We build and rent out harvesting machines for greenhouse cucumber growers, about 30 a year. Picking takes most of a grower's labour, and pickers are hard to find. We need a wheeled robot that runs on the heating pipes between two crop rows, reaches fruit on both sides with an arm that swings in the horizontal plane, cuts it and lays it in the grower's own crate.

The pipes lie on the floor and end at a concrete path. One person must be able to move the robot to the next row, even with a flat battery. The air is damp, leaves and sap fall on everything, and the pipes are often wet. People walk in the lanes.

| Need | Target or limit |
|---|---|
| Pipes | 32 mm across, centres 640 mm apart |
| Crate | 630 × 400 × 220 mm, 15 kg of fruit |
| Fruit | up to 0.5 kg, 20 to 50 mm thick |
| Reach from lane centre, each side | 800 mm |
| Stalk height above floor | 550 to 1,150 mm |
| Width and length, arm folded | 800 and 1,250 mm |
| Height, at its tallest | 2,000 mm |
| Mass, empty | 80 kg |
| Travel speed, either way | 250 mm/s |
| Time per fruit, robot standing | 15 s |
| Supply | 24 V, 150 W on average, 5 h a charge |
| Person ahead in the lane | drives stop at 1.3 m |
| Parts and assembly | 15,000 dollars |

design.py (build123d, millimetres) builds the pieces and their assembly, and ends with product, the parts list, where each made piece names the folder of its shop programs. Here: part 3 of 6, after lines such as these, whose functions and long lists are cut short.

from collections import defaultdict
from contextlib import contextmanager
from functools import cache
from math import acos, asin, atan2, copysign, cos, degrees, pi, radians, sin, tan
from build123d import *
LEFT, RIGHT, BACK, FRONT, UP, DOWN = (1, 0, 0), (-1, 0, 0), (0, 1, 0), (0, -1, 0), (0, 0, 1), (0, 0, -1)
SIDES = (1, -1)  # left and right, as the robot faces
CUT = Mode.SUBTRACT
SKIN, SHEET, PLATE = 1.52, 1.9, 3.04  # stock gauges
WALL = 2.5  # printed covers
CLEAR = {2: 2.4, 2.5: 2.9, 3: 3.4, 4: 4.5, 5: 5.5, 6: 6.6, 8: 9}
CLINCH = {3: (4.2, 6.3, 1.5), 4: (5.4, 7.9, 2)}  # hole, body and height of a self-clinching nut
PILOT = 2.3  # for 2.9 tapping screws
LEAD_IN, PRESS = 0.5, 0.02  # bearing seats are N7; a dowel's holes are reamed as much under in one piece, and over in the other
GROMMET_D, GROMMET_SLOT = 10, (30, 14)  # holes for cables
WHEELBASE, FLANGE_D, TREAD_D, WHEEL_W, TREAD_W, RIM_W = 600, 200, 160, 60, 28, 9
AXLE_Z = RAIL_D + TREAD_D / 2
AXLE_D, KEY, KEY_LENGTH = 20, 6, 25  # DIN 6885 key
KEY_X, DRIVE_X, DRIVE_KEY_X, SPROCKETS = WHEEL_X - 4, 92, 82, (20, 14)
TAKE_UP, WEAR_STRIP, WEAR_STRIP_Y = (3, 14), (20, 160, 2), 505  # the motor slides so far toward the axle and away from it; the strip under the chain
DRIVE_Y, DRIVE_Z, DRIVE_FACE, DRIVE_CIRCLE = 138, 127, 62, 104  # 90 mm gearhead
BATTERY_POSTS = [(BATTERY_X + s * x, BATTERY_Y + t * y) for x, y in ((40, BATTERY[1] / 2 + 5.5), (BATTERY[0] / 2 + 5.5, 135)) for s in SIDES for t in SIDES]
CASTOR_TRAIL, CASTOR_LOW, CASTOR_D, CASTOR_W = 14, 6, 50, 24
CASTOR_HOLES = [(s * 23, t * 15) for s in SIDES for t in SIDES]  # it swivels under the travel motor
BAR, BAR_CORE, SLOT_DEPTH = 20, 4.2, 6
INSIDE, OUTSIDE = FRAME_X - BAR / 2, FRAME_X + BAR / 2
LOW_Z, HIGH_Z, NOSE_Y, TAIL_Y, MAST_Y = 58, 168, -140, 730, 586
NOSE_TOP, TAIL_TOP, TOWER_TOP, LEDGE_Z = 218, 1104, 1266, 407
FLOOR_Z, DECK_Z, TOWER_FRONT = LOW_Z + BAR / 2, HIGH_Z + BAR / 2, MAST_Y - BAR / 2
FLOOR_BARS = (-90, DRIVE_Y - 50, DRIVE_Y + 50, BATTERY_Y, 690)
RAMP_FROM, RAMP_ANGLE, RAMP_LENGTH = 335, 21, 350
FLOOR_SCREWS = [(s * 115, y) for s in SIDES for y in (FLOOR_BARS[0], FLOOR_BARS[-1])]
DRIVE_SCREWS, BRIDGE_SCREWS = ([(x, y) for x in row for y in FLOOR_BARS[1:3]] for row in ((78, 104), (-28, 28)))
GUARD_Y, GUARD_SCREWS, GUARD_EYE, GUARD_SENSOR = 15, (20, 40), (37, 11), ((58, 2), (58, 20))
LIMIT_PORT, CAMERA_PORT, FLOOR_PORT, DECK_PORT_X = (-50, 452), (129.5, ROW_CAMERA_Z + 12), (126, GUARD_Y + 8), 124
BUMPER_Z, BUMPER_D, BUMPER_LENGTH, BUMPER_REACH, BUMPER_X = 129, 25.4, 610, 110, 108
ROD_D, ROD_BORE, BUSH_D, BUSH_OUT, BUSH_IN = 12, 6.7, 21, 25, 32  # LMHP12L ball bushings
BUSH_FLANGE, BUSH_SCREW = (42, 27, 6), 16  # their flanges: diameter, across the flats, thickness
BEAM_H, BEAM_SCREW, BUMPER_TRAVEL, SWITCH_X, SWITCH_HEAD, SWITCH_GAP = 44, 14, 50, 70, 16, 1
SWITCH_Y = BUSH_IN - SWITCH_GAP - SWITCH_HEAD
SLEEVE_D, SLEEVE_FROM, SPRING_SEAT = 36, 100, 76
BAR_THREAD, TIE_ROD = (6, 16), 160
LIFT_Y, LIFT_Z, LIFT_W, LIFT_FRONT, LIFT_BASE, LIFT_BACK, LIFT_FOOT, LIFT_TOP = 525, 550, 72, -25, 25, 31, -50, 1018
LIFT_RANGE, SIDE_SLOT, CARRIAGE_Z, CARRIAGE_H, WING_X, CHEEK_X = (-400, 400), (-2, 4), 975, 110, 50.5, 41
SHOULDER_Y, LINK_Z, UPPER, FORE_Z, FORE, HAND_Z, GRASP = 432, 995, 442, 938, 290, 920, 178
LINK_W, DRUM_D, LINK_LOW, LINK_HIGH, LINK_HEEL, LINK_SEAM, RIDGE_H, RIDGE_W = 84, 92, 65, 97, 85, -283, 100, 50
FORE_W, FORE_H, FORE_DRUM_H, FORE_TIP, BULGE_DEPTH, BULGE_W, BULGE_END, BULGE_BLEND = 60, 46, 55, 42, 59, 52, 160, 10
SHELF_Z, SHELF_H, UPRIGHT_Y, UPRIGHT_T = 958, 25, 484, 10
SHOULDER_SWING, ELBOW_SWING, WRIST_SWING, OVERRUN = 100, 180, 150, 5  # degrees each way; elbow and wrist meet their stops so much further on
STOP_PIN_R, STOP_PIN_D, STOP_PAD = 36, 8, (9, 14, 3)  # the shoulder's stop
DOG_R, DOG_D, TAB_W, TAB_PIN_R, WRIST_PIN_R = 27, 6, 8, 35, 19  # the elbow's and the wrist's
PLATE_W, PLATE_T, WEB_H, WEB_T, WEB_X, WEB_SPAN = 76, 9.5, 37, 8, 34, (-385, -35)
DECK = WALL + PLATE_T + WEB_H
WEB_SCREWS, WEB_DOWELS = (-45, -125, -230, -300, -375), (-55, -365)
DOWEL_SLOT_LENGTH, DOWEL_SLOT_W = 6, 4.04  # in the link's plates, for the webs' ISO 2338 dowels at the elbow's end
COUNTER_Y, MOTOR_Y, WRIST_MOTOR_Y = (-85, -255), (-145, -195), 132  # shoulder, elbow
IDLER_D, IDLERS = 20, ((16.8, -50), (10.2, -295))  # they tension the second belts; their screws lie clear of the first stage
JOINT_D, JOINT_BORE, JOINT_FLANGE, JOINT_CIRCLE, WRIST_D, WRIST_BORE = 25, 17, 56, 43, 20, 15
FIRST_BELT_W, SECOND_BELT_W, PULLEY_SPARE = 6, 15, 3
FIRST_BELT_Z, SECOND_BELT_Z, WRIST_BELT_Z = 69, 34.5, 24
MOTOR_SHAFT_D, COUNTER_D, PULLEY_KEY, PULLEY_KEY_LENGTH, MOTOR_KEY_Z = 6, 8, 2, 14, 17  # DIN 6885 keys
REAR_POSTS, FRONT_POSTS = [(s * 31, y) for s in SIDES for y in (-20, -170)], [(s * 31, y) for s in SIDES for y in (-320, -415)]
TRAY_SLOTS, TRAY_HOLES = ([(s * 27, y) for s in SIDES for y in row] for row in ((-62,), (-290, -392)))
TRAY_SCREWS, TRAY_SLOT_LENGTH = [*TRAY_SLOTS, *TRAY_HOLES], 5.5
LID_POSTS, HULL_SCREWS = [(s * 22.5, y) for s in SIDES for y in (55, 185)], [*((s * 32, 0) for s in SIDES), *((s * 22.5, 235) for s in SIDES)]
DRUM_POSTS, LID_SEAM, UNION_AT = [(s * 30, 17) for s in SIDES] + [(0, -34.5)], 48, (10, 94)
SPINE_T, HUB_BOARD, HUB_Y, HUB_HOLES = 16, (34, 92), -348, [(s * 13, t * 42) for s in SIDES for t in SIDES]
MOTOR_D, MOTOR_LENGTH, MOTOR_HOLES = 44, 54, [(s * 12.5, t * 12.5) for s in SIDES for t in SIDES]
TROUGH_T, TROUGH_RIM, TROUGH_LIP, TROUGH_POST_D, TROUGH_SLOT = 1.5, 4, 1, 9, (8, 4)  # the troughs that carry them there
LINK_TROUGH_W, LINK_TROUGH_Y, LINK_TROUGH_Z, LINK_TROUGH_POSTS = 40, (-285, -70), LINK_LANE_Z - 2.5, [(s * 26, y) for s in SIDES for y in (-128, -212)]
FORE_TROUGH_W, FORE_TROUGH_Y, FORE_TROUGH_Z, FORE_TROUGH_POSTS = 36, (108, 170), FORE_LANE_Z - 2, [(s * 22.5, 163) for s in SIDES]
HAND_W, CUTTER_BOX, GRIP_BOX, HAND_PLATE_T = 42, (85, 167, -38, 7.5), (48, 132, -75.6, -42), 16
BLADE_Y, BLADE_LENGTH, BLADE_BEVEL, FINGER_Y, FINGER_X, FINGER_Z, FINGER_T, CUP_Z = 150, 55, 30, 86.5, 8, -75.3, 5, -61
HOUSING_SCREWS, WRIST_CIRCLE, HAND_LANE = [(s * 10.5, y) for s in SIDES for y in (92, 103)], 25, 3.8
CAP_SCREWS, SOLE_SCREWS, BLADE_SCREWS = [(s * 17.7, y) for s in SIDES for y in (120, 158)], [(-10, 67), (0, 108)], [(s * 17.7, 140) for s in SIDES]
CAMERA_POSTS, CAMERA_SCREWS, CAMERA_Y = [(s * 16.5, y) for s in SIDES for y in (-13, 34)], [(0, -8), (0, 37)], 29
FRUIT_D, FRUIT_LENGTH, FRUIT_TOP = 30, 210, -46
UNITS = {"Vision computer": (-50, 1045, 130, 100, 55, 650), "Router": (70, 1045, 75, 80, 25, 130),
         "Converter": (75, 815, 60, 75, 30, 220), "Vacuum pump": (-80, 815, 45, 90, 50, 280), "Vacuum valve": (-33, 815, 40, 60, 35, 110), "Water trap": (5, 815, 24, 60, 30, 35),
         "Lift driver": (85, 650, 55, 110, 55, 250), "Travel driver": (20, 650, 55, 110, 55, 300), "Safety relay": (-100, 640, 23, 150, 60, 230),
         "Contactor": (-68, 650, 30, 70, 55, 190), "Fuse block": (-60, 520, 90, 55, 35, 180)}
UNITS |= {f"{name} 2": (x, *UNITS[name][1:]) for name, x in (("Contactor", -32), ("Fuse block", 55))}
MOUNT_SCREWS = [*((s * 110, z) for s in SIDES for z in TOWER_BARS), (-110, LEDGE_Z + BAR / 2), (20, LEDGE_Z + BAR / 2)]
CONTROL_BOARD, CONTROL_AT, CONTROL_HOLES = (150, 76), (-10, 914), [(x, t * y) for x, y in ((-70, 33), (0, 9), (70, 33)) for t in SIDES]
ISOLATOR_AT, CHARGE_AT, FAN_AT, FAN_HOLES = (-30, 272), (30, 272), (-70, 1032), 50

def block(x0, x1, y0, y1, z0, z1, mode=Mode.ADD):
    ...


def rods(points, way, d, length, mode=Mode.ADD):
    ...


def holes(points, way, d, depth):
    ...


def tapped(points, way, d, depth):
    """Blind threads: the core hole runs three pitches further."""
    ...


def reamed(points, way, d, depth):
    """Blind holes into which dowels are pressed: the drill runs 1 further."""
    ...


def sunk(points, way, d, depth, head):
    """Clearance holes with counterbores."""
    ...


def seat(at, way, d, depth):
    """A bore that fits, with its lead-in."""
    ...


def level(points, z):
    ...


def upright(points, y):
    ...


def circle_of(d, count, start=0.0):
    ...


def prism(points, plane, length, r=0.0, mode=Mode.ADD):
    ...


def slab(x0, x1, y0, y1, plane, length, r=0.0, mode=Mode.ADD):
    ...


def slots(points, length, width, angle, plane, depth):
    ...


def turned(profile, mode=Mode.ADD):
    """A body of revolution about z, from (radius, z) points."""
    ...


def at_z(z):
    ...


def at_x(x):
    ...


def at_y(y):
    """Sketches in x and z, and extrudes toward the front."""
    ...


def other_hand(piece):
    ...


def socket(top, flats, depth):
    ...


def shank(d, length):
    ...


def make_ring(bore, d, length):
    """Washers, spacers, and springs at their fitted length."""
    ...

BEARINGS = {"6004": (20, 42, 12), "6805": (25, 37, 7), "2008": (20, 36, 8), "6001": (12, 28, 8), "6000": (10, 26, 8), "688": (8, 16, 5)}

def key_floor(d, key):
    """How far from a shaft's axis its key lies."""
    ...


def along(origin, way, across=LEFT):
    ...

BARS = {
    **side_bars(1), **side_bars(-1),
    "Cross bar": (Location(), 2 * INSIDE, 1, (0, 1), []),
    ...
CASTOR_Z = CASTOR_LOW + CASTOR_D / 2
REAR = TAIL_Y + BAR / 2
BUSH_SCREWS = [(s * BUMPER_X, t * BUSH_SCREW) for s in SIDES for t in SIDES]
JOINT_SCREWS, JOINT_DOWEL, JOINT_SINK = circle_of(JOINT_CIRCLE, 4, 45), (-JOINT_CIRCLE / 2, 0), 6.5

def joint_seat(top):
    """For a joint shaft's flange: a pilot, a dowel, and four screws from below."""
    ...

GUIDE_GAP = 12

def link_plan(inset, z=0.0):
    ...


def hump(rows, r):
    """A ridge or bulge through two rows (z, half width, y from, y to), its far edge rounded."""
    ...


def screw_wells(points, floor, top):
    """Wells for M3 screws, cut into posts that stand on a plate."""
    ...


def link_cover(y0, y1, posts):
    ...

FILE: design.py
def make_motor_cover():
    return link_cover(LINK_SEAM - 0.7, LINK_W, REAR_POSTS)


def make_elbow_cover():
    return link_cover(-UPPER - DRUM_D, LINK_SEAM - 1.3, FRONT_POSTS)


def make_link_tray():
    """The link's underside, open under the motors."""
    with BuildPart() as part:
        extrude(link_plan(WALL + 0.3), amount=WALL)
        slab(-36, 36, -277, -88, Plane.XY, WALL, 3, CUT)
        holes([(0, 0, 0), (0, -UPPER, 0)], UP, 32, WALL)
        holes(level(TRAY_HOLES, 0), UP, CLEAR[3], WALL)
        slots(TRAY_SLOTS, TRAY_SLOT_LENGTH, CLEAR[3], 90, Plane.XY, WALL)
        holes([(0, -STOP_PIN_R, 0)], UP, STOP_PIN_D + 1, WALL)
    return part.part


def fore_plan(inset, z=0.0):
    with BuildSketch(at_z(z)) as sketch:
        Circle(DRUM_D / 2 - inset)
        RectangleRounded(FORE_W - 2 * inset, FORE + FORE_TIP - inset, 15 - inset, align=(Align.CENTER, Align.MIN))
    return sketch.sketch


@cache
def fore_body(w):
    """The forearm's outside, or with w its room: the elbow's drum, a slim beam, and a bulge for the wrist motor."""
    with BuildPart(mode=Mode.PRIVATE) as part:
        extrude(fore_plan(w, w), amount=FORE_H - 2 * w)
        with BuildSketch(at_z(FORE_H - w)):
            Circle(DRUM_D / 2 - w)
        extrude(amount=FORE_DRUM_H - FORE_H)
        if w == 0:
            fillet(part.edges().group_by(Axis.Z)[0], 3)
        add(hump([(6, BULGE_W / 2 + 0.5 - w, -37 + 1.4 * w, BULGE_END + 2 - w), (w - BULGE_DEPTH, BULGE_W / 2 - 1 - w, 22 + w / 2, BULGE_END - w)], BULGE_BLEND - w))
    return part.part


def make_forearm_hull():
    with BuildPart() as part:
        add(fore_body(0) - fore_body(WALL))
        extrude(fore_plan(WALL - 0.3, FORE_H - 6), amount=FORE_H, mode=CUT)
        holes([(0, FORE, 0)], UP, RETAINER_D + 1, WALL)
        holes(level(HULL_SCREWS, 0), UP, CLEAR[3], WALL)
        slab(-19, 19, BULGE_END - 22, BULGE_END + 5, at_z(-BULGE_DEPTH), 4, 4, CUT)  # vent under the motor
    return part.part


def fore_lid(y0, y1, posts, high):
    add(fore_body(0) - fore_body(WALL))
    extrude(fore_plan(WALL + 0.2, FORE_H - 6), amount=FORE_H, mode=Mode.INTERSECT)
    block(-DRUM_D, DRUM_D, y0, y1, 0, FORE_DRUM_H, Mode.INTERSECT)
    rods(level(posts, WALL + SPINE_T), UP, 9, high - WALL - SPINE_T - 1)
    screw_wells(posts, WALL + SPINE_T, high)


def make_forearm_lid():
    """With the elbow turned aside it lifts off, and opens the wrist's belt and leads."""
    with BuildPart() as part:
        fore_lid(LID_SEAM + 0.2, FORE + FORE_TIP, LID_POSTS, FORE_H)
    return part.part


def make_drum_lid():
    """The elbow shaft's flange passes through it."""
    with BuildPart() as part:
        fore_lid(-DRUM_D, LID_SEAM - 0.2, DRUM_POSTS, FORE_DRUM_H)
        holes([(0, 0, FORE_H)], UP, JOINT_FLANGE + 2, FORE_H)
    return part.part



JOINTS_Y = (0, -UPPER)
DOWEL_HOLES, DOWEL_SLOTS = ([(s * WEB_X, y) for s in SIDES] for y in WEB_DOWELS)
# The elbow turns more than once round: a pin in its pulley takes a loose ring's tab along, until the tab meets one of two pins in the link
TAB_REACH = (TAB_W + DOG_D) / 2
RING_SWING = round(ELBOW_SWING + OVERRUN - 180 + degrees(asin(TAB_REACH / DOG_R)))
TAB_PIN_ANGLE = radians(RING_SWING) + asin(TAB_REACH / TAB_PIN_R)
TAB_PINS = [(-s * TAB_PIN_R * sin(TAB_PIN_ANGLE), TAB_PIN_R * cos(TAB_PIN_ANGLE) - UPPER) for s in SIDES]
MOTOR_LEAD_X = 26


def link_plate():
    with BuildSketch() as sketch:
        with Locations((0, -UPPER / 2)):
            SlotCenterToCenter(UPPER, PLATE_W, rotation=90)
    extrude(sketch.sketch, amount=PLATE_T)
    holes([(0, y, 0) for y in JOINTS_Y], UP, 33, PLATE_T)
    holes([(0, y, 0) for y in COUNTER_Y], UP, 13.5, PLATE_T)

def link_seats(z, way):
    """The bearings go in from outside, so that the locknuts preload them. The dowels' holes and slots, which line the two plates up, are made in the same set-up."""
    for y in JOINTS_Y:
        seat((0, y, z), way, 37 - PRESS, 7)
    for y in COUNTER_Y:
        seat((0, y, z), way, 16 - PRESS / 2, 7)
    sunk([(s * WEB_X, y, z) for s in SIDES for y in WEB_SCREWS], way, 3, PLATE_T, 3.5)
    holes(level(DOWEL_HOLES, z), way, 4 + PRESS, PLATE_T)
    slots(DOWEL_SLOTS, DOWEL_SLOT_LENGTH, DOWEL_SLOT_W, 90, Plane.XY, PLATE_T)  # each web's second dowel locates across the link only


def make_lower_plate():
    with BuildPart() as part:
        link_plate()
        link_seats(0, UP)
        for y0, y1, x in ((-232, -106, 27), (-388, -280, 21)):
            slab(-x, x, y0, y1, Plane.XY, PLATE_T, 6, CUT)
        holes(level(TRAY_SCREWS, 0), UP, 3, PLATE_T)
        holes([(0, -STOP_PIN_R, 0)], UP, STOP_PIN_D - PRESS, PLATE_T)
        holes(level(TAB_PINS, 0), UP, DOG_D - PRESS, PLATE_T)
    return part.part


def make_upper_plate():
    """Motors and idlers hang under it, in slots that tension their belts."""
    with BuildPart() as part:
        link_plate()
        link_seats(PLATE_T, DOWN)
        slab(-21, 21, MOTOR_Y[1] - 24, MOTOR_Y[0] + 24, at_z(4), PLATE_T, 4, CUT)
        slots([(0, y) for y in MOTOR_Y], 26.5, 22.5, 90, Plane.XY, PLATE_T)
        slots([(x, y + dy) for y in MOTOR_Y for x, dy in MOTOR_HOLES], 7.4, CLEAR[3], 90, Plane.XY, PLATE_T)
        slots(IDLERS, 10.5, CLEAR[4], 0, Plane.XY, PLATE_T)
        for y0, y1, x in ((-414, -396, 20), (-384, -312, 25)):
            slab(-x, x, y0, y1, Plane.XY, PLATE_T, 6, CUT)
        holes([(MOTOR_LEAD_X, y, 0) for y in MOTOR_Y], UP, 7, PLATE_T)
        holes(level([*REAR_POSTS, *FRONT_POSTS, *LINK_TROUGH_POSTS, *((x, HUB_Y + y) for x, y in HUB_HOLES)], 0), UP, 3, PLATE_T)
    return part.part


def make_link_web():
    with BuildPart() as part:
        block(-WEB_T / 2, WEB_T / 2, *WEB_SPAN, 0, WEB_H)
        posts = (WEB_DOWELS[0], *WEB_SCREWS[1:-1], WEB_DOWELS[1])
        for a, b in zip(posts, posts[1:]):
            slab(b + 7, a - 7, 5, WEB_H - 5, at_x(-WEB_T / 2), WEB_T, 8, CUT)
        for z, way in ((0, UP), (WEB_H, DOWN)):
            tapped([(0, y, z) for y in WEB_SCREWS], way, 3, 8)
        holes([(0, y, 0) for y in WEB_DOWELS], UP, 4 - PRESS, WEB_H)  # reamed through, so that both plates' dowels stand in line
    return part.part


SHAFT_BASE = {"shoulder": SHELF_Z + SHELF_H - LINK_Z, "elbow": FORE_Z + WALL + SPINE_T - LINK_Z}
SHAFT_TOP, NUT_SEAT, PULLEY_SET_Z = 66.5, DECK + PLATE_T, SECOND_BELT_Z - 14


def joint_shaft_profile(joint):
    """Heights are those of the upper link. M25 x 1.5 for the locknut, with its relief."""
    base, r = SHAFT_BASE[joint], (JOINT_D - 0.01) / 2
    return [(JOINT_BORE / 2 + 1, base - 4), (11.5, base - 4), (11.99, base - 3.5), (11.99, base), (JOINT_FLANGE / 2, base), (JOINT_FLANGE / 2, base + 7), (14.25, base + 7), (14.25, WALL), (r, WALL),
            (r, NUT_SEAT - 1.2), (r - 1.2, NUT_SEAT - 1.2), (r - 1.2, NUT_SEAT + 1.45), (r, NUT_SEAT + 1.45), (r, SHAFT_TOP - 1), (r - 1, SHAFT_TOP), (JOINT_BORE / 2 + 1, SHAFT_TOP),
            (JOINT_BORE / 2, SHAFT_TOP - 1), (JOINT_BORE / 2, base - 3)]


def make_joint_shaft(joint):
    with BuildPart() as part:
        turned(joint_shaft_profile(joint))
        holes(level(JOINT_SCREWS, SHAFT_BASE[joint]), UP, 5, 7)
        holes([(*JOINT_DOWEL, SHAFT_BASE[joint])], UP, 4 + PRESS, 7)
        block(JOINT_D / 2 - 1, JOINT_D, -10, 10, PULLEY_SET_Z - 5, PULLEY_SET_Z + 5, CUT)
        block(-10, 10, JOINT_D / 2 - 1, JOINT_D, PULLEY_SET_Z - 5, PULLEY_SET_Z + 5, CUT)
    return part.part


def make_locknut(d, outer, high):
    """It locks itself, so that it keeps the preload that it is set to."""
    with BuildPart() as part:
        turned([(d / 2, 0), (d / 2 + 1.8, 0), (outer / 2, 1.2), (outer / 2, high), (d / 2, high)])
        with PolarLocations(outer / 2, 4):
            Box(4, 4, 16, mode=CUT)
    return part.part


def make_stop_ring():
    """It lies loose round the elbow's spacer, under the pulley."""
    with BuildPart() as part:
        with BuildSketch() as sketch:
            Circle(DOG_R - DOG_D / 2 - 1)
            Rectangle(TAB_W, TAB_PIN_R + DOG_D / 2, align=(Align.CENTER, Align.MIN))
            fillet(sketch.vertices().filter_by(lambda v: v.Y > 1), 1.5)
            Circle(SPACERS["Joint spacer"][1] / 2 + 0.2, mode=CUT)
        extrude(amount=PLATE)
    return part.part


COUNTER_PROFILE = [(0, 3), (5.25, 3), (5.25, 4.5), (COUNTER_D / 2, 4.5), (COUNTER_D / 2, 81.5), (COUNTER_D / 2 - LEAD_IN, 82), (0, 82)]
COUNTER_KEYS, COUNTER_SETS = (SECOND_BELT_Z - 9.5, FIRST_BELT_Z + 3.5), (SECOND_BELT_Z - 13, FIRST_BELT_Z + 8)


def make_countershaft():
    """Each of its two pulleys has a key, which bears on the hub with 35 MPa at each start, and 65 at the peak of 2.5 N m."""
    with BuildPart() as part:
        turned(COUNTER_PROFILE)
        slots([(0, z) for z in COUNTER_KEYS], PULLEY_KEY_LENGTH, PULLEY_KEY, 90, at_x(key_floor(COUNTER_D, PULLEY_KEY)), PULLEY_KEY)
    return part.part


SPACERS = {"Joint spacer": (25.1, 28.5, 6), "Counter spacer": (8.1, 10.5, 8), "Wrist spacer": (20.1, 24.5, 9)}


def make_arm_motor():
    """A flat servo motor with its planetary gear, brake, absolute encoder and driver; the origin lies in the mounting face."""
    with BuildPart() as part:
        rods([(0, 0, 0)], DOWN, MOTOR_D, MOTOR_LENGTH)
        chamfer(part.edges().group_by(Axis.Z)[0], 1.5)
        rods([(0, 0, 0)], UP, 22, 2)
        block(20, 29, -8, 8, -36, -27)
        holes([(0, 0, 2)], DOWN, 6.1, 14)
        holes(level(MOTOR_HOLES, 0), DOWN, 3, 5)
    return part.part


RETAINER_RING, RETAINER_D = circle_of(44, 4, 45), 51


def make_forearm_spine():
    """A pin in the wrist's pulley runs in its curved groove, whose ends are that joint's stops."""
    swing = WRIST_SWING + OVERRUN - 1
    with BuildPart() as part:
        with BuildSketch() as sketch:
            Circle(40)
            RectangleRounded(54, FORE + 27, 14, align=(Align.CENTER, Align.MIN))
            fillet(sketch.vertices().filter_by(lambda v: 20 < v.Y < 35), 10)
        extrude(amount=SPINE_T)
        joint_seat(SPINE_T)
        holes([(0, FORE, 0)], UP, 30, SPINE_T)
        seat((0, FORE, 0), UP, BEARINGS["2008"][1] - PRESS, BEARINGS["2008"][2])
        with BuildSketch(at_z(SPINE_T - 4)):
            with BuildLine(mode=Mode.PRIVATE):
                groove = CenterArc((0, FORE), WRIST_PIN_R, -90 - swing, 2 * swing)
            SlotArc(groove, 4.8)
        extrude(amount=4, mode=CUT)
        slab(-20, 20, WRIST_MOTOR_Y - 24, WRIST_MOTOR_Y + 24, at_z(4), SPINE_T, 4, CUT)
        for y0, y1 in ((42, 84), (163, 250)):
            slab(-17, 17, y0, y1, Plane.XY, SPINE_T, 6, CUT)
        slots([(0, WRIST_MOTOR_Y)], 26.5, 22.5, 90, Plane.XY, SPINE_T)
        slots([(x, WRIST_MOTOR_Y + y) for x, y in MOTOR_HOLES], 7.4, CLEAR[3], 90, Plane.XY, SPINE_T)
        holes([(*UNION_AT, 0)], UP, 8, SPINE_T)
        holes(level([*LID_POSTS, *DRUM_POSTS, *HULL_SCREWS, *FORE_TROUGH_POSTS], 0), UP, 3, SPINE_T)
        tapped([(x, FORE + y, 0) for x, y in RETAINER_RING], UP, 3, 7.5)
    return part.part


def cable_trough(width, span, floor, posts, base, motors):
    """It stands on posts and keeps the cables off the shafts, pulleys and belts. Its slots take a cable tie, and pass a key to the motors' screws."""
    under, inside = floor - TROUGH_T, width / 2 - TROUGH_T
    with BuildSketch(at_z(under)) as plan:
        with Locations((0, sum(span) / 2)):
            Rectangle(width, span[1] - span[0])
        for x, y in posts:
            with Locations((x / 2, y)):
                SlotCenterToCenter(abs(x), TROUGH_POST_D)
    extrude(plan.sketch, amount=TROUGH_T + TROUGH_RIM)
    block(-inside, inside, *span, floor, floor + TROUGH_RIM, CUT)
    fillet(edges().filter_by(Axis.X).group_by(Axis.Z)[1], TROUGH_LIP)
    rods(level(posts, base), UP, TROUGH_POST_D, under - base)
    screw_wells(posts, base, floor)
    slots([(x, y + dy) for y in motors for x, dy in MOTOR_HOLES], *TROUGH_SLOT, 90, at_z(under), TROUGH_T)


def make_link_trough():
    with BuildPart() as part:
        cable_trough(LINK_TROUGH_W, LINK_TROUGH_Y, LINK_TROUGH_Z, LINK_TROUGH_POSTS, NUT_SEAT, MOTOR_Y)
    return part.part


def make_forearm_trough():
    with BuildPart() as part:
        cable_trough(FORE_TROUGH_W, FORE_TROUGH_Y, FORE_TROUGH_Z, FORE_TROUGH_POSTS, WALL + SPINE_T, [WRIST_MOTOR_Y])
    return part.part


def make_hose_union():
    """The hand's own hose is pushed in from above, once the hand is on."""
    with BuildPart() as part:
        turned([(0, -10), (4.5, -10), (4.5, 0), (4, 0), (4, SPINE_T), (3.3, SPINE_T), (3.3, 22), (0, 22)])
        prism(circle_of(10 / cos(pi / 6), 6), at_z(-4), 4)
        holes([(0, 0, -10)], UP, 2.5, 32)
    return part.part


def make_wrist_retainer():
    with BuildPart() as part:
        add(make_ring(33, RETAINER_D, SHEET))
        holes(level(RETAINER_RING, 0), UP, CLEAR[3], SHEET)
    return part.part


WRIST_RISE = FORE_Z - HAND_Z
WRIST_NUT = WRIST_RISE + WRIST_BELT_Z + (FIRST_BELT_W + PULLEY_SPARE) / 2
WRIST_TOP, WRIST_PILOT = WRIST_NUT + 6.5, 1.5
WRIST_SCREWS, WRIST_DOWEL = circle_of(WRIST_CIRCLE, 3, 30), circle_of(WRIST_CIRCLE, 1, 210)


def wrist_profile():
    """Heights are those of the hand. M20 x 1 for the locknut, with its relief."""
    r, bore, ring = (WRIST_D - 0.01) / 2, WRIST_BORE / 2, WRIST_RISE + WALL
    return [(bore + 0.5, -WRIST_PILOT), (r - 0.5, -WRIST_PILOT), (r - 0.01, 0.5 - WRIST_PILOT), (r - 0.01, 0), (15.5, 0), (16, 0.5), (16, ring - 3), (12.25, ring - 3), (12.25, ring), (r, ring),
            (r, WRIST_NUT - 0.7), (r - 0.8, WRIST_NUT - 0.7), (r - 0.8, WRIST_NUT + 1.3), (r, WRIST_NUT + 1.3), (r, WRIST_TOP - 0.7), (r - 0.7, WRIST_TOP), (bore + 0.5, WRIST_TOP), (bore, WRIST_TOP - 0.5), (bore, 0.5 - WRIST_PILOT)]


def make_wrist_shaft():
    """The hand hangs on its locknut, which clamps pulley, spacer and the bearing's inner ring."""
    middle = WRIST_RISE + WRIST_BELT_Z
    with BuildPart() as part:
        turned(wrist_profile())
        tapped(level(WRIST_SCREWS, 0), UP, 3, 9)
        reamed(level(WRIST_DOWEL, 0), UP, 3, 4)
        block(-6, 6, WRIST_D / 2 - 0.5, WRIST_D, middle - 3, middle + 3, CUT)
    return part.part


# ---------------------------------------------------------------- hand

CUTTER_SERVO, GRIP_SERVO = (28.5, 35.25, 11.25, 34), (20, 29, 10, 23)  # width, behind and before the horn, height
CUTTER_Z, GRIP_Z = CUTTER_BOX[2] + 4.5, GRIP_BOX[3] - WALL - GRIP_SERVO[3]
BLADE_Z, HORN_H = CUTTER_BOX[2] - 2, 4  # where the blades meet; the cutter's horn
PIVOT_SHOULDER, PIVOT_THREAD, SHIM, WAVE_STRIP = 4, 7, 0.25, 0.5
WAVE = PIVOT_SHOULDER - 2 * SKIN - SHIM  # the room of the DIN 137 washer, which presses from 0.9 down and is flat at 0.5; it is drawn flat
CUTTER_HOLES, GRIP_HOLES = [(s * 11, -12) for s in SIDES], [(s * 7, -6.5) for s in SIDES]
CUTTER_HORN, GRIP_HORN = circle_of(16, 4, 45), [(0, s * 6) for s in SIDES]


def make_hand_plate():
    with BuildPart() as part:
        prism([(-20, -24), (20, -24), (20, 40), (15, 48), (15, 108), (-15, 108), (-15, 48), (-20, 40)], at_z(-HAND_PLATE_T), HAND_PLATE_T, 4)
        holes([(0, 0, 0)], DOWN, WRIST_BORE, HAND_PLATE_T)
        seat((0, 0, 0), DOWN, WRIST_D, WRIST_PILOT + 0.5)
        holes(level(WRIST_DOWEL, 0), DOWN, 3 + PRESS, HAND_PLATE_T)
        block(-6.5, 6.5, 0, 109, -HAND_PLATE_T, -4.5, CUT)  # cable way
        sunk(level(WRIST_SCREWS, -HAND_PLATE_T), UP, 3, HAND_PLATE_T, 7)
        holes(level(HOUSING_SCREWS, 0), DOWN, 3.2, HAND_PLATE_T)
        tapped(level(CAMERA_POSTS, -HAND_PLATE_T), UP, 3, 10)
    return part.part


def make_hand_camera():
    """A depth camera that looks to the left; its origin lies in its underside."""
    with BuildPart() as part:
        slab(-45, 45, 0, 25, at_x(-12.5), 25, 5)
        holes([(12.5, y, 12.5) for y in (-30, -14, 16, 32)], RIGHT, 9, 1)
        holes([(x, y - CAMERA_Y, 0) for x, y in CAMERA_SCREWS], UP, 3, 4)
        block(-HAND_LANE - 4, 4 - HAND_LANE, 45, 53, 6, 15)  # its lead's right-angle USB plug
    return part.part


def make_camera_plate():
    with BuildPart() as part:
        slab(-21, 21, -18, 42, Plane.XY, SHEET, 4)
        holes(level(CAMERA_POSTS + CAMERA_SCREWS, 0), UP, CLEAR[3], SHEET)
    return part.part


def make_servo(size, holes_at, d):
    """A bus servo's case, its horn down; the origin lies on the horn's axis, in the underside."""
    w, behind, before, high = size
    with BuildPart() as part:
        slab(-w / 2, w / 2, -behind, before, Plane.XY, high, 2)
        holes([(0, 0, 0)], UP, 6.1, 6)
        holes(level(holes_at, high), DOWN, d, 5)
    return part.part


def make_horn(d, high, holes_at, recess=0):
    with BuildPart() as part:
        turned([(0, -high), (d / 2, -high), (d / 2, -0.2), (3, -0.2), (3, 6), (0, 6)])
        holes(level(holes_at, -high), UP, 2, high - 0.2)
        if recess:
            holes([(0, 0, -high)], UP, recess, 2)
    return part.part


def grip_box_side():
    y0, y1, z0, z1 = GRIP_BOX
    return [(y0, z1), (y0 + 8, z0), (y1 - 10, z0), (y1, z0 + 6), (y1, CUTTER_BOX[2] + 1), (CUTTER_BOX[0] + 1, CUTTER_BOX[2] + 1), (CUTTER_BOX[0] + 1, z1)]


def make_hand_housing():
    """Two steps: the cutter's servo above, the gripper's servo and the suction line below."""
    x, (y0, y1, z0, z1) = HAND_W / 2, CUTTER_BOX
    with BuildPart() as part:
        prism(grip_box_side(), at_x(-x), HAND_W)
        fillet([e for e in part.edges() if e.bounding_box().size.Z > 20], 3)
        slab(-x, x, y0, y1, at_z(z0), z1 - z0, 3)
        slab(-CUTTER_SERVO[0] / 2 - 0.2, CUTTER_SERVO[0] / 2 + 0.2, BLADE_Y - CUTTER_SERVO[1] - 0.2, BLADE_Y + CUTTER_SERVO[2] + 0.2, at_z(CUTTER_Z), 50, 1.5, CUT)
        holes([(0, BLADE_Y, z0)], UP, 21.5, CUTTER_Z - z0)
        rods(level(BLADE_SCREWS, BLADE_Z), UP, 6.4, z0 - BLADE_Z)
        block(-15.3, 15.3, y0, 108.3, -HAND_PLATE_T, z1, CUT)
        block(-6.5, 6.5, 88, 116, GRIP_Z + GRIP_SERVO[3] - 1, z1, CUT)
        block(-7, 7, 98.5, 124, CUP_Z - 4, z0 - 2, CUT)
        slab(FINGER_X - GRIP_SERVO[0] / 2 - 0.2, FINGER_X + GRIP_SERVO[0] / 2 + 0.2, FINGER_Y - GRIP_SERVO[1] - 0.2, FINGER_Y + GRIP_SERVO[2] + 0.2, at_z(GRIP_BOX[2]), GRIP_Z + GRIP_SERVO[3] - GRIP_BOX[2], 1.5, CUT)
        block(2.2 - x, x - 2.2, FINGER_Y - 11, GRIP_BOX[1], GRIP_BOX[2], FINGER_Z + FINGER_T + 0.3, CUT)
        block(-x, x, 112, GRIP_BOX[1], GRIP_BOX[2], FINGER_Z + FINGER_T + 0.3, CUT)
        rods([(*SOLE_SCREWS[1], GRIP_BOX[2])], UP, 6.4, 7)
        holes([(0, GRIP_BOX[1], CUP_Z)], FRONT, 7, 9)
        holes([(-FINGER_X, FINGER_Y, FINGER_Z + FINGER_T)], UP, 4.2, 9)
        holes([(FINGER_X + dx, FINGER_Y + dy, GRIP_BOX[3]) for dx, dy in GRIP_HOLES], DOWN, CLEAR[2], 3)
        holes(level(HOUSING_SCREWS, -HAND_PLATE_T), DOWN, PILOT, 11)
        holes(level(CAP_SCREWS, z1), DOWN, PILOT, 9)
        holes(level(SOLE_SCREWS, GRIP_BOX[2]), UP, PILOT, 8.5)
        holes(level(BLADE_SCREWS, BLADE_Z), UP, PILOT, 10)
    return part.part


def make_hand_cap():
    """It closes the upper step and holds the cutter's servo down."""
    y0, y1, _, z1 = CUTTER_BOX
    servo_top = CUTTER_Z + CUTTER_SERVO[3]
    with BuildPart() as part:
        slab(-HAND_W / 2, HAND_W / 2, y0, y1, at_z(z1), WALL, 3)
        fillet(part.edges().group_by(Axis.Z)[-1], 1.5)
        block(-15, 15, y0, y0 + 2, 0.3, z1)
        slab(-14, 14, BLADE_Y - 17, BLADE_Y - 7, at_z(servo_top), z1 - servo_top, 2)
        holes(level(CAP_SCREWS, z1), UP, 3.2, WALL)
        holes([(x, BLADE_Y + y, servo_top) for x, y in CUTTER_HOLES], UP, CLEAR[2.5], 12)
    return part.part


def make_hand_sole():
    with BuildPart() as part:
        slab(-HAND_W / 2, HAND_W / 2, GRIP_BOX[0] + 8, GRIP_BOX[1] - 10, at_z(GRIP_BOX[2] - WALL), WALL, 3)
        fillet(part.edges().group_by(Axis.Z)[0], 1.5)
        holes(level(SOLE_SCREWS, GRIP_BOX[2]), DOWN, 3.2, WALL)
    return part.part


def tooth(angle, teeth=16, module=1, backlash=0.25):
    """One involute tooth of the fingers' sectors."""
    pitch_r = teeth * module / 2
    base, involute = pitch_r * cos(radians(20)), lambda a: tan(a) - a
    half = lambda r: (pi * module / 2 - backlash / 2) / (2 * pitch_r) + involute(radians(20)) - involute(acos(min(base / r, 1)))
    flank = [(r, half(r)) for r in (pitch_r - 1.7 * module, base, pitch_r - 0.2, pitch_r + 0.2, pitch_r + 0.6, pitch_r + module)]
    return [(r * cos(radians(angle) + a), r * sin(radians(angle) + a)) for r, a in [*((r, -a) for r, a in flank), *flank[::-1]]]


PADDLE_X = FRUIT_D / 2 + 2 - FINGER_X - 0.2
PADDLE_Y = GRASP - FINGER_Y
JAW_T, JAW_SCREWS = 2, [(4.8, s * 4.5) for s in SIDES]


def make_finger(driven):
    """Its origin lies on its pivot. The left one sits on the servo's horn and turns the right one."""
    x, y = PADDLE_X + JAW_T, PADDLE_Y
    with BuildPart() as part:
        rods([(0, 0, 0)], UP, 18, FINGER_T)
        block(-10, -3.5, -10, 10, 0, FINGER_T, CUT)
        rods([(0, 0, 0)], UP, 13.2, FINGER_T)
        for angle in (157.5, 180, 202.5) if driven else (146.25, 168.75, 191.25, 213.75):
            prism(tooth(angle), Plane.XY, FINGER_T)
        prism([(-2.5, 0), (4, 0), (4, 36), (x + 5.6, y - 22), (x + 5.6, y + 8), (x, y + 8), (x, y - 15), (-2.5, 40)], Plane.XY, FINGER_T)
        holes([(PADDLE_X + dx, y + dy, 0) for dx, dy in JAW_SCREWS], UP, 2, FINGER_T)
        if driven:
            sunk(level(GRIP_HORN, 0), UP, 2, FINGER_T, 2.2)
        else:
            holes([(0, 0, 0)], UP, 4.1, FINGER_T)
    return part.part if driven else other_hand(part.part)


def make_jaw():
    """It carries a pad, and is screwed onto a finger's tip; its origin lies in the pad's seat, level with the finger's underside."""
    with BuildPart() as part:
        slab(-12, 12, -18, 14, Plane.YZ, JAW_T, 3)
        block(JAW_T, JAW_T + 5.6, -8, 8, FINGER_T, FINGER_T + 3)
        holes(level(JAW_SCREWS, FINGER_T), UP, CLEAR[2], 3)
    return part.part


def make_finger_pad():
    with BuildPart() as part:
        slab(-11, 11, -13, 13, Plane.XY, 2, 3)
    return part.part


BLADE_HEEL, BLADE_FLARE, BLADE_PIVOT = 19, 15, 5.1
BLADE_EDGE = {-1: -2.5, 1: -3.5}  # x of the fixed and the moving edge: a stalk in the middle of cup and fingers just touches the fixed one


def blade(s):
    """A blade along y; s is the side of its back. The fixed one flares to a point, to lead the stalk in. The bevels lie on the outer faces."""
    edge = s * BLADE_EDGE[s]
    back, run, (flat, outer) = edge + 10.5, SKIN / tan(radians(BLADE_BEVEL)), (0, SKIN)[::s]
    tip = [(back, 30), (edge + 4, BLADE_LENGTH), (edge, BLADE_LENGTH)] if s > 0 else [(back, 34), (BLADE_FLARE, BLADE_LENGTH), (edge, BLADE_LENGTH - 15)]
    prism([(s * x, y) for x, y in [(edge, BLADE_HEEL), (edge + 3.3, BLADE_HEEL), (edge + 3.3, 0), (back, 0), *tip]], Plane.XY, SKIN)
    prism([(s * edge, flat), (s * (edge + run), outer), (s * edge, outer)], at_y(BLADE_LENGTH), BLADE_LENGTH - BLADE_HEEL, mode=CUT)


def make_fixed_blade():
    with BuildPart() as part:
        blade(-1)
        slab(-22, 22, -15, 15, Plane.XY, SKIN, 4)
        holes([(0, 0, 0)], UP, BLADE_PIVOT, SKIN)
        holes([(x, y - BLADE_Y, 0) for x, y in BLADE_SCREWS], UP, 3.2, SKIN)
    return part.part


def make_moving_blade():
    """It rides on the fixed blade; the horn only turns it, by four screw heads that stand loose in its holes."""
    with BuildPart() as part:
        blade(1)
        rods([(0, 0, 0)], UP, 24, SKIN)
        holes([(0, 0, 0)], UP, BLADE_PIVOT, SKIN)
        holes(level(CUTTER_HORN, 0), UP, 4.1, SKIN)
    return part.part


def make_blade_pivot():
    """A shoulder screw through both blades."""
    with BuildPart() as part:
        turned([*shank(4, PIVOT_SHOULDER + PIVOT_THREAD), (2, -PIVOT_SHOULDER), (2.49, -PIVOT_SHOULDER), (2.49, 0), (4.5, 0), (4.5, 2), (0, 2)])
        socket(2, 2.5, 1.8)
    return part.part


CUP_LENGTH = 16
NIPPLE = GRASP - FRUIT_D / 2 - CUP_LENGTH - GRIP_BOX[1]


def make_cup_nipple():
    """An M6 stem with a barb for the cup and a plain spigot for the hose; its origin lies on the housing. The hose is drawn out through the insert, pushed on, and goes back with it."""
    with BuildPart() as part:
        turned([(0, -15), (1.5, -15), (1.5, -7), (3, -7), (3, 0), (3.5, 0), (3.5, NIPPLE), (2.5, NIPPLE), (2.5, NIPPLE + 1.5), (2.9, NIPPLE + 1.5), (2.5, NIPPLE + 4), (0, NIPPLE + 4)])
        prism(circle_of(9 / cos(pi / 6), 6), Plane.XY, 4)
        holes([(0, 0, -15)], UP, 2, NIPPLE + 19)
    return part.part


def make_suction_cup():
    with BuildPart() as part:
        turned([(2.5, 0), (4.5, 0), (4.5, 5), (7, 7.5), (4.5, 10), (4.5, 12), (7.5, CUP_LENGTH), (6.6, CUP_LENGTH), (3.6, 12.2), (3.6, 9.7), (5.8, 7.5), (3.4, 5.2), (2.5, 5.2)])
    return part.part


def make_cucumber():
    """Its origin lies at its top, under the stub of its stalk."""
    with BuildPart() as part:
        rods([(0, 0, 0)], DOWN, FRUIT_D, FRUIT_LENGTH)
        fillet(part.edges().group_by(Axis.Z)[-1], 7)
        fillet(part.edges().group_by(Axis.Z)[0], 13)
        rods([(0, 0, 0)], UP, 5, 4.5)
    return part.part



SOCKETS = {"Vision computer": 5, "Router": 3, "Converter": 3, "Vacuum pump": 2, "Water trap": 2, "Vacuum valve": 3, "Lift driver": 4, "Travel driver": 5, "Safety relay": 15, "Contactor": 3, "Fuse block": 5}
SOCKET_H = 6


def sockets_of(name):
    """Where a unit's keyed sockets stand on its face: from the bottom up, or in a row along the bottom if it is wider than high."""
    _, _, w, h, _, _ = UNITS[name]
    count = SOCKETS[name.removesuffix(" 2")]
    if w > h:
        return [((k - (count - 1) / 2) * (w - 16) / max(count - 1, 2), 8 - h / 2) for k in range(count)]
    return [(0, (k - (count - 1) / 2) * (h - 14) / (count - 1)) for k in range(count)]


def unit_screws(name):
    return [(0, s * (UNITS[name][3] / 2 + 6)) for s in SIDES]


def make_unit(name):
    """A cased unit with two mounting ears and its sockets."""
    _, _, w, h, deep, _ = UNITS[name]
    with BuildPart() as part:
        slab(-min(w / 2, 20), min(w / 2, 20), -h / 2 - 11, h / 2 + 11, Plane.XY, 2, 2)
        if name == "Vacuum pump":
            block(-w / 2, w / 2, -h / 2, 0, 0, deep)
            rods([(0, 0, deep / 2)], BACK, w - 7, h / 2)
            block(-8, 8, h / 2 - 14, h / 2, deep / 2, deep)
        else:
            slab(-w / 2, w / 2, -h / 2, h / 2, Plane.XY, deep, 2)
        if name in ("Vision computer", "Converter", "Lift driver", "Travel driver"):
            for x in range(12 if h > w else 4, int(w / 2) - 3, 8):
                for s in SIDES:
                    block(s * x, s * (x + 4), -h / 2 + (18 if w > h else 0), h / 2, deep - 10, deep, CUT)  # cooling fins
        with Locations(*level(sockets_of(name), deep + SOCKET_H / 2)):
            Box(12, 9, SOCKET_H)
        holes(level(unit_screws(name), 0), UP, CLEAR[4], 2)
    return part.part


def make_mounting_plate():
    """Drawn flat, as seen from the front."""
    with BuildPart() as part:
        prism([(-120, LEDGE_Z), (35, LEDGE_Z), (35, 470), (120, 470), (120, 1115), (-120, 1115)], Plane.XY, SHEET, 5)
        slab(-80, 80, 725, 745, Plane.XY, SHEET, 8, CUT)
        slots([LIMIT_PORT], *GROMMET_SLOT, 0, Plane.XY, SHEET)
        holes(level(MOUNT_SCREWS, 0), UP, CLEAR[4], SHEET)
        holes([(UNITS[name][0] + x, UNITS[name][1] + z, 0) for name in UNITS for x, z in unit_screws(name)], UP, CLINCH[4][0], SHEET)
        holes([(CONTROL_AT[0] + x, CONTROL_AT[1] + z, 0) for x, z in CONTROL_HOLES], UP, CLINCH[3][0], SHEET)
    return part.part


def make_board(size, holes_at):
    with BuildPart() as part:
        slab(-size[0] / 2, size[0] / 2, -size[1] / 2, size[1] / 2, Plane.XY, 1.6)
        holes(level(holes_at, 0), UP, 3.2, 1.6)
    return part.part


def make_panel_device(kind):
    """A device for a 22 mm panel hole; its origin lies in the panel's outer face."""
    with BuildPart() as part:
        turned([(0, -30), (10, -30), (10, -12), (11, -12), (11, 0), (15, 0), (15, 5), (0, 5)])
        if kind == "stop":
            turned([(0, 5), (9, 5), (9, 16), (20, 18), (20, 25), (14, 30), (0, 31)])
        elif kind == "isolator":
            slab(-4, 4, -20, 20, at_z(5), 18, 3)
        elif kind in ("fuse", "button"):
            rods([(0, 0, 5)], UP, 22, 8 if kind == "fuse" else 2)
        else:
            holes([(0, 0, 5)], DOWN, 16, 12)
    return part.part


def make_fan():
    with BuildPart() as part:
        slab(-30, 30, -30, 30, Plane.XY, 15, 4)
        holes([(0, 0, 0)], UP, 57, 15)
        rods([(0, 0, 0)], UP, 26, 15)
        with PolarLocations(14, 4, start_angle=45):
            Box(32, 3, 3, align=(Align.CENTER, Align.CENTER, Align.MIN))
        with Locations((0, 0, 9)):
            with PolarLocations(19.5, 7):
                Box(16, 1.2, 13, rotation=(50, 0, 0))
        holes([(s * FAN_HOLES / 2, t * FAN_HOLES / 2, 0) for s in SIDES for t in SIDES], UP, CLEAR[4], 15)
    return part.part


def make_fan_guard():
    corners = [(s * FAN_HOLES / 2, t * FAN_HOLES / 2) for s in SIDES for t in SIDES]
    with BuildPart() as part:
        with BuildSketch():
            for r in (28, 21, 14, 7):
                Circle(r)
                Circle(r - 1.6, mode=CUT)
            for angle in (45, -45):
                Rectangle(66, 1.6, rotation=angle)
            with Locations(*corners):
                Circle(4)
                Circle(CLEAR[4] / 2, mode=CUT)
        extrude(amount=1.6)
    return part.part

# ---------------------------------------------------------------- where each copy lies, and the order of assembly


class Bench:
    """Collects the copies of each piece, their bodies and joins, and the steps that put them together."""

    def __init__(self):
        self.places, self.bodies, self.joins, self.bars = defaultdict(list), defaultdict(list), [], {}
        self.groups, self.open, self.frame, self.body = [], [[]], Location(), "chassis"

    def use(self, frame, body):
        self.frame, self.body = frame, body

    def copy(self, name, place=Location(), body=None):
        self.places[name].append(self.frame * place)
        self.bodies[body or self.body].append(copy := f"{name}-{len(self.places[name])}")
        return copy

    def step(self, copies, way=UP, travel=60, **more):
        way = Plane(self.frame).from_local_coords(Vector(way)) - self.frame.position
        self.open[-1].append({"put": list(copies), **(more or {"from": [round(v, 5) for v in way], "travel": travel})})
        return list(copies)

    def put(self, name, *places, way=UP, travel=60, body=None, **more):
        return self.step([self.copy(name, place, body) for place in places or [Location()]], way, travel, **more)

    def facing(self, name, points, out, body=None, travel=None):
        """Screws, nuts and washers: each stands on its point, its z along out."""
        length = float(name.rpartition("x")[2]) if "screw" in name else 10
        return self.put(name, *[Location(Plane(Vector(p), z_dir=out)) for p in points], way=out, travel=travel or length + 10, body=body)

    def unit(self, fixed, moving, place, body, way, travel=40, fixed_body=None):
        """The fixed and the moving part of a bought unit go in together."""
        return self.step([self.copy(fixed, place, fixed_body), self.copy(moving, place, body)], way, travel)

    def bearing(self, size, place, housing, body, way):
        outer, inner = self.unit(f"Bearing {size} outer", f"Bearing {size} inner", place, body, way, 30)
        self.join([outer], housing, "press")
        return inner

    def join(self, copies, to, how):
        self.joins += [[copy, to, how] for copy in copies]

    @contextmanager
    def group(self, name):
        self.open.append([])
        yield
        self.groups.append({"group": name, "steps": self.open.pop()})

    def bar(self, name, *places, way=UP, travel=60):
        """Profiles; each is first loaded with the slot nuts that bolts() asks for."""
        copies = [self.copy(name, place) for place in places or [BARS[name][0]]]
        for copy, place in zip(copies, self.places[name][-len(copies):]):
            self.bars[copy] = (Plane(place), *BARS[name][1:3], [])
        return self.step(copies, way, travel)

    def bolts(self, name, points, out, grip, travel=None):
        """Screws into slot nuts; the points lie in the profiles' faces."""
        for p in points:
            mouth, inside = ((self.frame * Pos(Vector(p) - Vector(out) * deep)).position for deep in (0, 3))
            for plane, length, cells, nuts in self.bars.values():
                q = plane.to_local_coords(inside)
                if abs(q.X) < BAR / 2 and abs(q.Y) < cells * BAR / 2 and 0 < q.Z < length:
                    nuts.append(self.copy(f"Slot nut {name.split()[-1][:2]}", self.frame.inverse() * along(mouth, mouth - inside, plane.z_dir)))
        return self.facing(name, [Vector(p) + Vector(out) * grip for p in points], out, travel=travel)

    def order(self):
        loaded = {copy: bar for copy, bar in self.bars.items() if bar[3]}
        for steps in [self.open[0], *(group["steps"] for group in self.groups)]:
            steps[:] = [{**step, "put": ["@" + c if c in loaded else c for c in put]} for step in steps
                        for put in ([[c] for c in step["put"]] if any(c in loaded for c in step["put"]) else [step["put"]])]
        first = [{"group": copy, "steps": [{"put": [copy]}, {"put": nuts, "from": [round(v, 5) for v in plane.z_dir], "travel": length + 10}]} for copy, (plane, length, _, nuts) in loaded.items()]
        return first + self.groups + self.open[0]


HAND = {1: "left", -1: "right"}
LIFT, CARRIAGE = Pos(0, LIFT_Y, LIFT_Z), Pos(0, LIFT_Y, CARRIAGE_Z)
LINK, FOREARM, WRIST = Pos(0, SHOULDER_Y, LINK_Z), Pos(0, SHOULDER_Y - UPPER, FORE_Z), Pos(0, SHOULDER_Y - UPPER + FORE, HAND_Z)
BUMPERS = {"front": Pos(0, NOSE_Y - BAR / 2, BUMPER_Z), "rear": Pos(0, REAR, BUMPER_Z) * Rot(0, 0, 180)}
AXLES, CASTOR = {"front": 0, "rear": WHEELBASE}, Pos(0, DRIVE_Y - CASTOR_TRAIL, CASTOR_Z)
SKIN_X = OUTSIDE + SKIN
GUARD = Pos(SKIN_X, GUARD_Y, LOW_Z - BAR / 2)
RAMP_FOOT, ROOF = Pos(0, RAMP_FROM, DECK_Z), Pos(0, TOWER_FRONT, TOWER_TOP)
PANEL_SCREW = "Button screw M4x6"
DRIVE_WAY = Vector(0, DRIVE_Y - WHEELBASE, DRIVE_Z - AXLE_Z)


def across(y, z, tilt=0.0):
    """The place of a bar between the side frames."""
    return Pos(-INSIDE, y, z) * Rot(tilt, 0, 0) * along((0, 0, 0), LEFT, BACK)


def front_face(y):
    return Location(at_y(y))


def rear_face(x, y, z):
    return along((x, y, z), BACK, RIGHT)


def through(b, name, out, which=lambda p: True):
    """The screws that pass through a profile into the ends of its neighbours."""
    points = [Vector(p) + Vector(out) * (BAR / 2 - SLOT_DEPTH) for p, head in BARS[name][4] if head == out and which(p)]
    b.facing("Cap screw M5x45" if name.startswith("Mast") and out == FRONT else "Cap screw M5x25", points, out)


def collar(b, place, way, body):
    b.put("Collar", place, way=way, travel=240, body=body)
    b.facing("Set screw M5x6", [(place * Pos(AXLE_D / 2 + 6, 0, 7)).position], tuple(Plane(place).x_dir), body)


def build_base(b):
    b.bar("Bottom rail left")
    b.bar("Cross bar", *[across(y, LOW_Z) for y in FLOOR_BARS], way=RIGHT)
    b.bar("Bottom rail right", way=RIGHT)
    for s in SIDES:
        through(b, f"Bottom rail {HAND[s]}", (s, 0, 0))
    floor = b.put("Floor", Pos(0, 0, FLOOR_Z))[0]
    b.join(b.facing("Grommet", level([FLOOR_PORT], FLOOR_Z + SKIN), UP), floor, "press")
    b.bolts(PANEL_SCREW, level(FLOOR_SCREWS, FLOOR_Z), UP, SKIN)
    b.join(b.put("Wear strip", Pos(DRIVE_X, WEAR_STRIP_Y, FLOOR_Z + SKIN)), floor, "glue")
    b.put("Castor bridge", Pos(0, 0, FLOOR_Z + SKIN))
    b.bolts("Button screw M5x10", level(BRIDGE_SCREWS, FLOOR_Z), UP, SKIN + PLATE)
    b.step([b.copy("Castor plate", Pos(0, DRIVE_Y, FLOOR_Z)), b.copy("Castor fork", CASTOR, "castor swivel"), b.copy("Castor wheel", CASTOR, "castor")], DOWN, 40)
    b.facing("Nut M4", [(x, DRIVE_Y + y, FLOOR_Z - 2) for x, y in CASTOR_HOLES], DOWN)
    b.facing("Button screw M4x12", [(x, DRIVE_Y + y, FLOOR_Z + SKIN + PLATE) for x, y in CASTOR_HOLES], UP)
    b.facing("Spacer", level(BATTERY_POSTS, FLOOR_Z + SKIN), UP)
    b.facing("Button screw M4x20", level(BATTERY_POSTS, FLOOR_Z + SKIN + GUIDE_GAP), UP)
    b.facing("Nut M4", level(BATTERY_POSTS, FLOOR_Z), DOWN)
    for end, y in AXLES.items():
        body = f"{end} axle"
        with b.group(body):
            b.put(f"{end.title()} axle", Pos(0, y, AXLE_Z), body=body)
            if end == "rear":
                b.put("Key", Pos(DRIVE_KEY_X, y, AXLE_Z + key_floor(AXLE_D, KEY)), body=body)
                b.put("Axle sprocket", along((DRIVE_X, y, AXLE_Z), LEFT, UP), way=LEFT, travel=300, body=body)
                b.facing("Set screw M5x6", [(DRIVE_X - 16, y, AXLE_Z + AXLE_D / 2 + 8.5)], UP, body)
            for s in SIDES:
                collar(b, along((s * INSIDE, y, AXLE_Z), (-s, 0, 0), UP), (s, 0, 0), body)
                place = along((s * INSIDE, y, AXLE_Z), (s, 0, 0), (0, s, 0))
                with b.group(f"{end} {HAND[s]} bearing"):
                    b.bearing("6004", place, b.put("Bearing block", place)[0], body, (-s, 0, 0))
                b.step([f"@{end} {HAND[s]} bearing"], (s, 0, 0), 230)
        b.step([f"@{body}"], UP, 120)
    for s in SIDES:
        through(b, f"Bottom rail {HAND[s]}", DOWN)
    with b.group("travel drive"):
        b.put("Motor bracket", Pos(DRIVE_FACE, DRIVE_Y, FLOOR_Z + SKIN))
        b.unit("Travel motor", "Travel shaft", along((DRIVE_FACE, DRIVE_Y, DRIVE_Z), LEFT, BACK), "travel rotor", RIGHT, 60)
        b.facing("Cap screw M8x16", [(DRIVE_FACE + PLATE, DRIVE_Y + y, DRIVE_Z + z) for y, z in circle_of(DRIVE_CIRCLE, 4, 45)], LEFT)
        b.put("Key", along((DRIVE_KEY_X, DRIVE_Y + 5.5, DRIVE_Z), BACK), way=BACK, travel=20, body="travel rotor")
        b.put("Drive sprocket", along((DRIVE_X, DRIVE_Y, DRIVE_Z), LEFT, BACK), way=LEFT, body="travel rotor")
        b.facing("Set screw M4x4", [(DRIVE_X - 16, DRIVE_Y + 5.5 + KEY + 4, DRIVE_Z)], BACK, "travel rotor")
    b.step(["@travel drive"], UP, 120)
    b.put("Travel chain", along((DRIVE_X, WHEELBASE, AXLE_Z), LEFT, DRIVE_WAY), in_place="opened")  # at its connecting link
    b.facing("Washer M5", level(DRIVE_SCREWS, FLOOR_Z + SKIN + PLATE), UP)
    b.bolts("Cap screw M5x10", level(DRIVE_SCREWS, FLOOR_Z), UP, SKIN + PLATE + 1)


def build_beam(b, end):
    b.use(BUMPERS[end], "chassis")
    with b.group(f"{end} beam"):
        b.put("Bumper beam", front_face(BAR))
        b.put("Bumper bush", *[along((s * BUMPER_X, 0, 0), BACK) for s in SIDES], way=BACK)
        b.facing("Cap screw M4x12", upright(BUSH_SCREWS, BAR + BUSH_FLANGE[2] - 4), BACK)
        b.put("Proximity switch", *[along((s * SWITCH_X, SWITCH_Y + SWITCH_HEAD, BEAM_H / 2), UP, FRONT) for s in SIDES])
        b.facing("Cap screw M3x16", [(s * SWITCH_X, SWITCH_Y, BEAM_H / 2 + 9) for s in SIDES], UP)
    b.use(Location(), "chassis")


def build_bumper(b, end):
    b.use(BUMPERS[end], f"{end} bumper")
    for name, y in (("Bumper arm", 0), ("Bumper spring", -SPRING_SEAT), ("Bumper sleeve", 0)):
        b.put(name, *[along((s * BUMPER_X, y, 0), BACK) for s in SIDES], way=FRONT, travel=100)
    with b.group(f"{end} bar"):
        b.put("Bumper bar", along((0, -BUMPER_REACH, 0), LEFT, BACK), way=FRONT)
        b.facing("Tie rod", [(s * BUMPER_X, TIE_ROD - SLEEVE_FROM - BAR_THREAD[1] + 2, 0) for s in SIDES], BACK)
    b.step([f"@{end} bar"], FRONT, TIE_ROD)
    b.put("Bumper yoke", front_face(BUSH_IN + PLATE), way=BACK, travel=20)
    b.facing("Lock nut M6", [(s * BUMPER_X, BUSH_IN + PLATE, 0) for s in SIDES], BACK)
    b.use(Location(), "chassis")
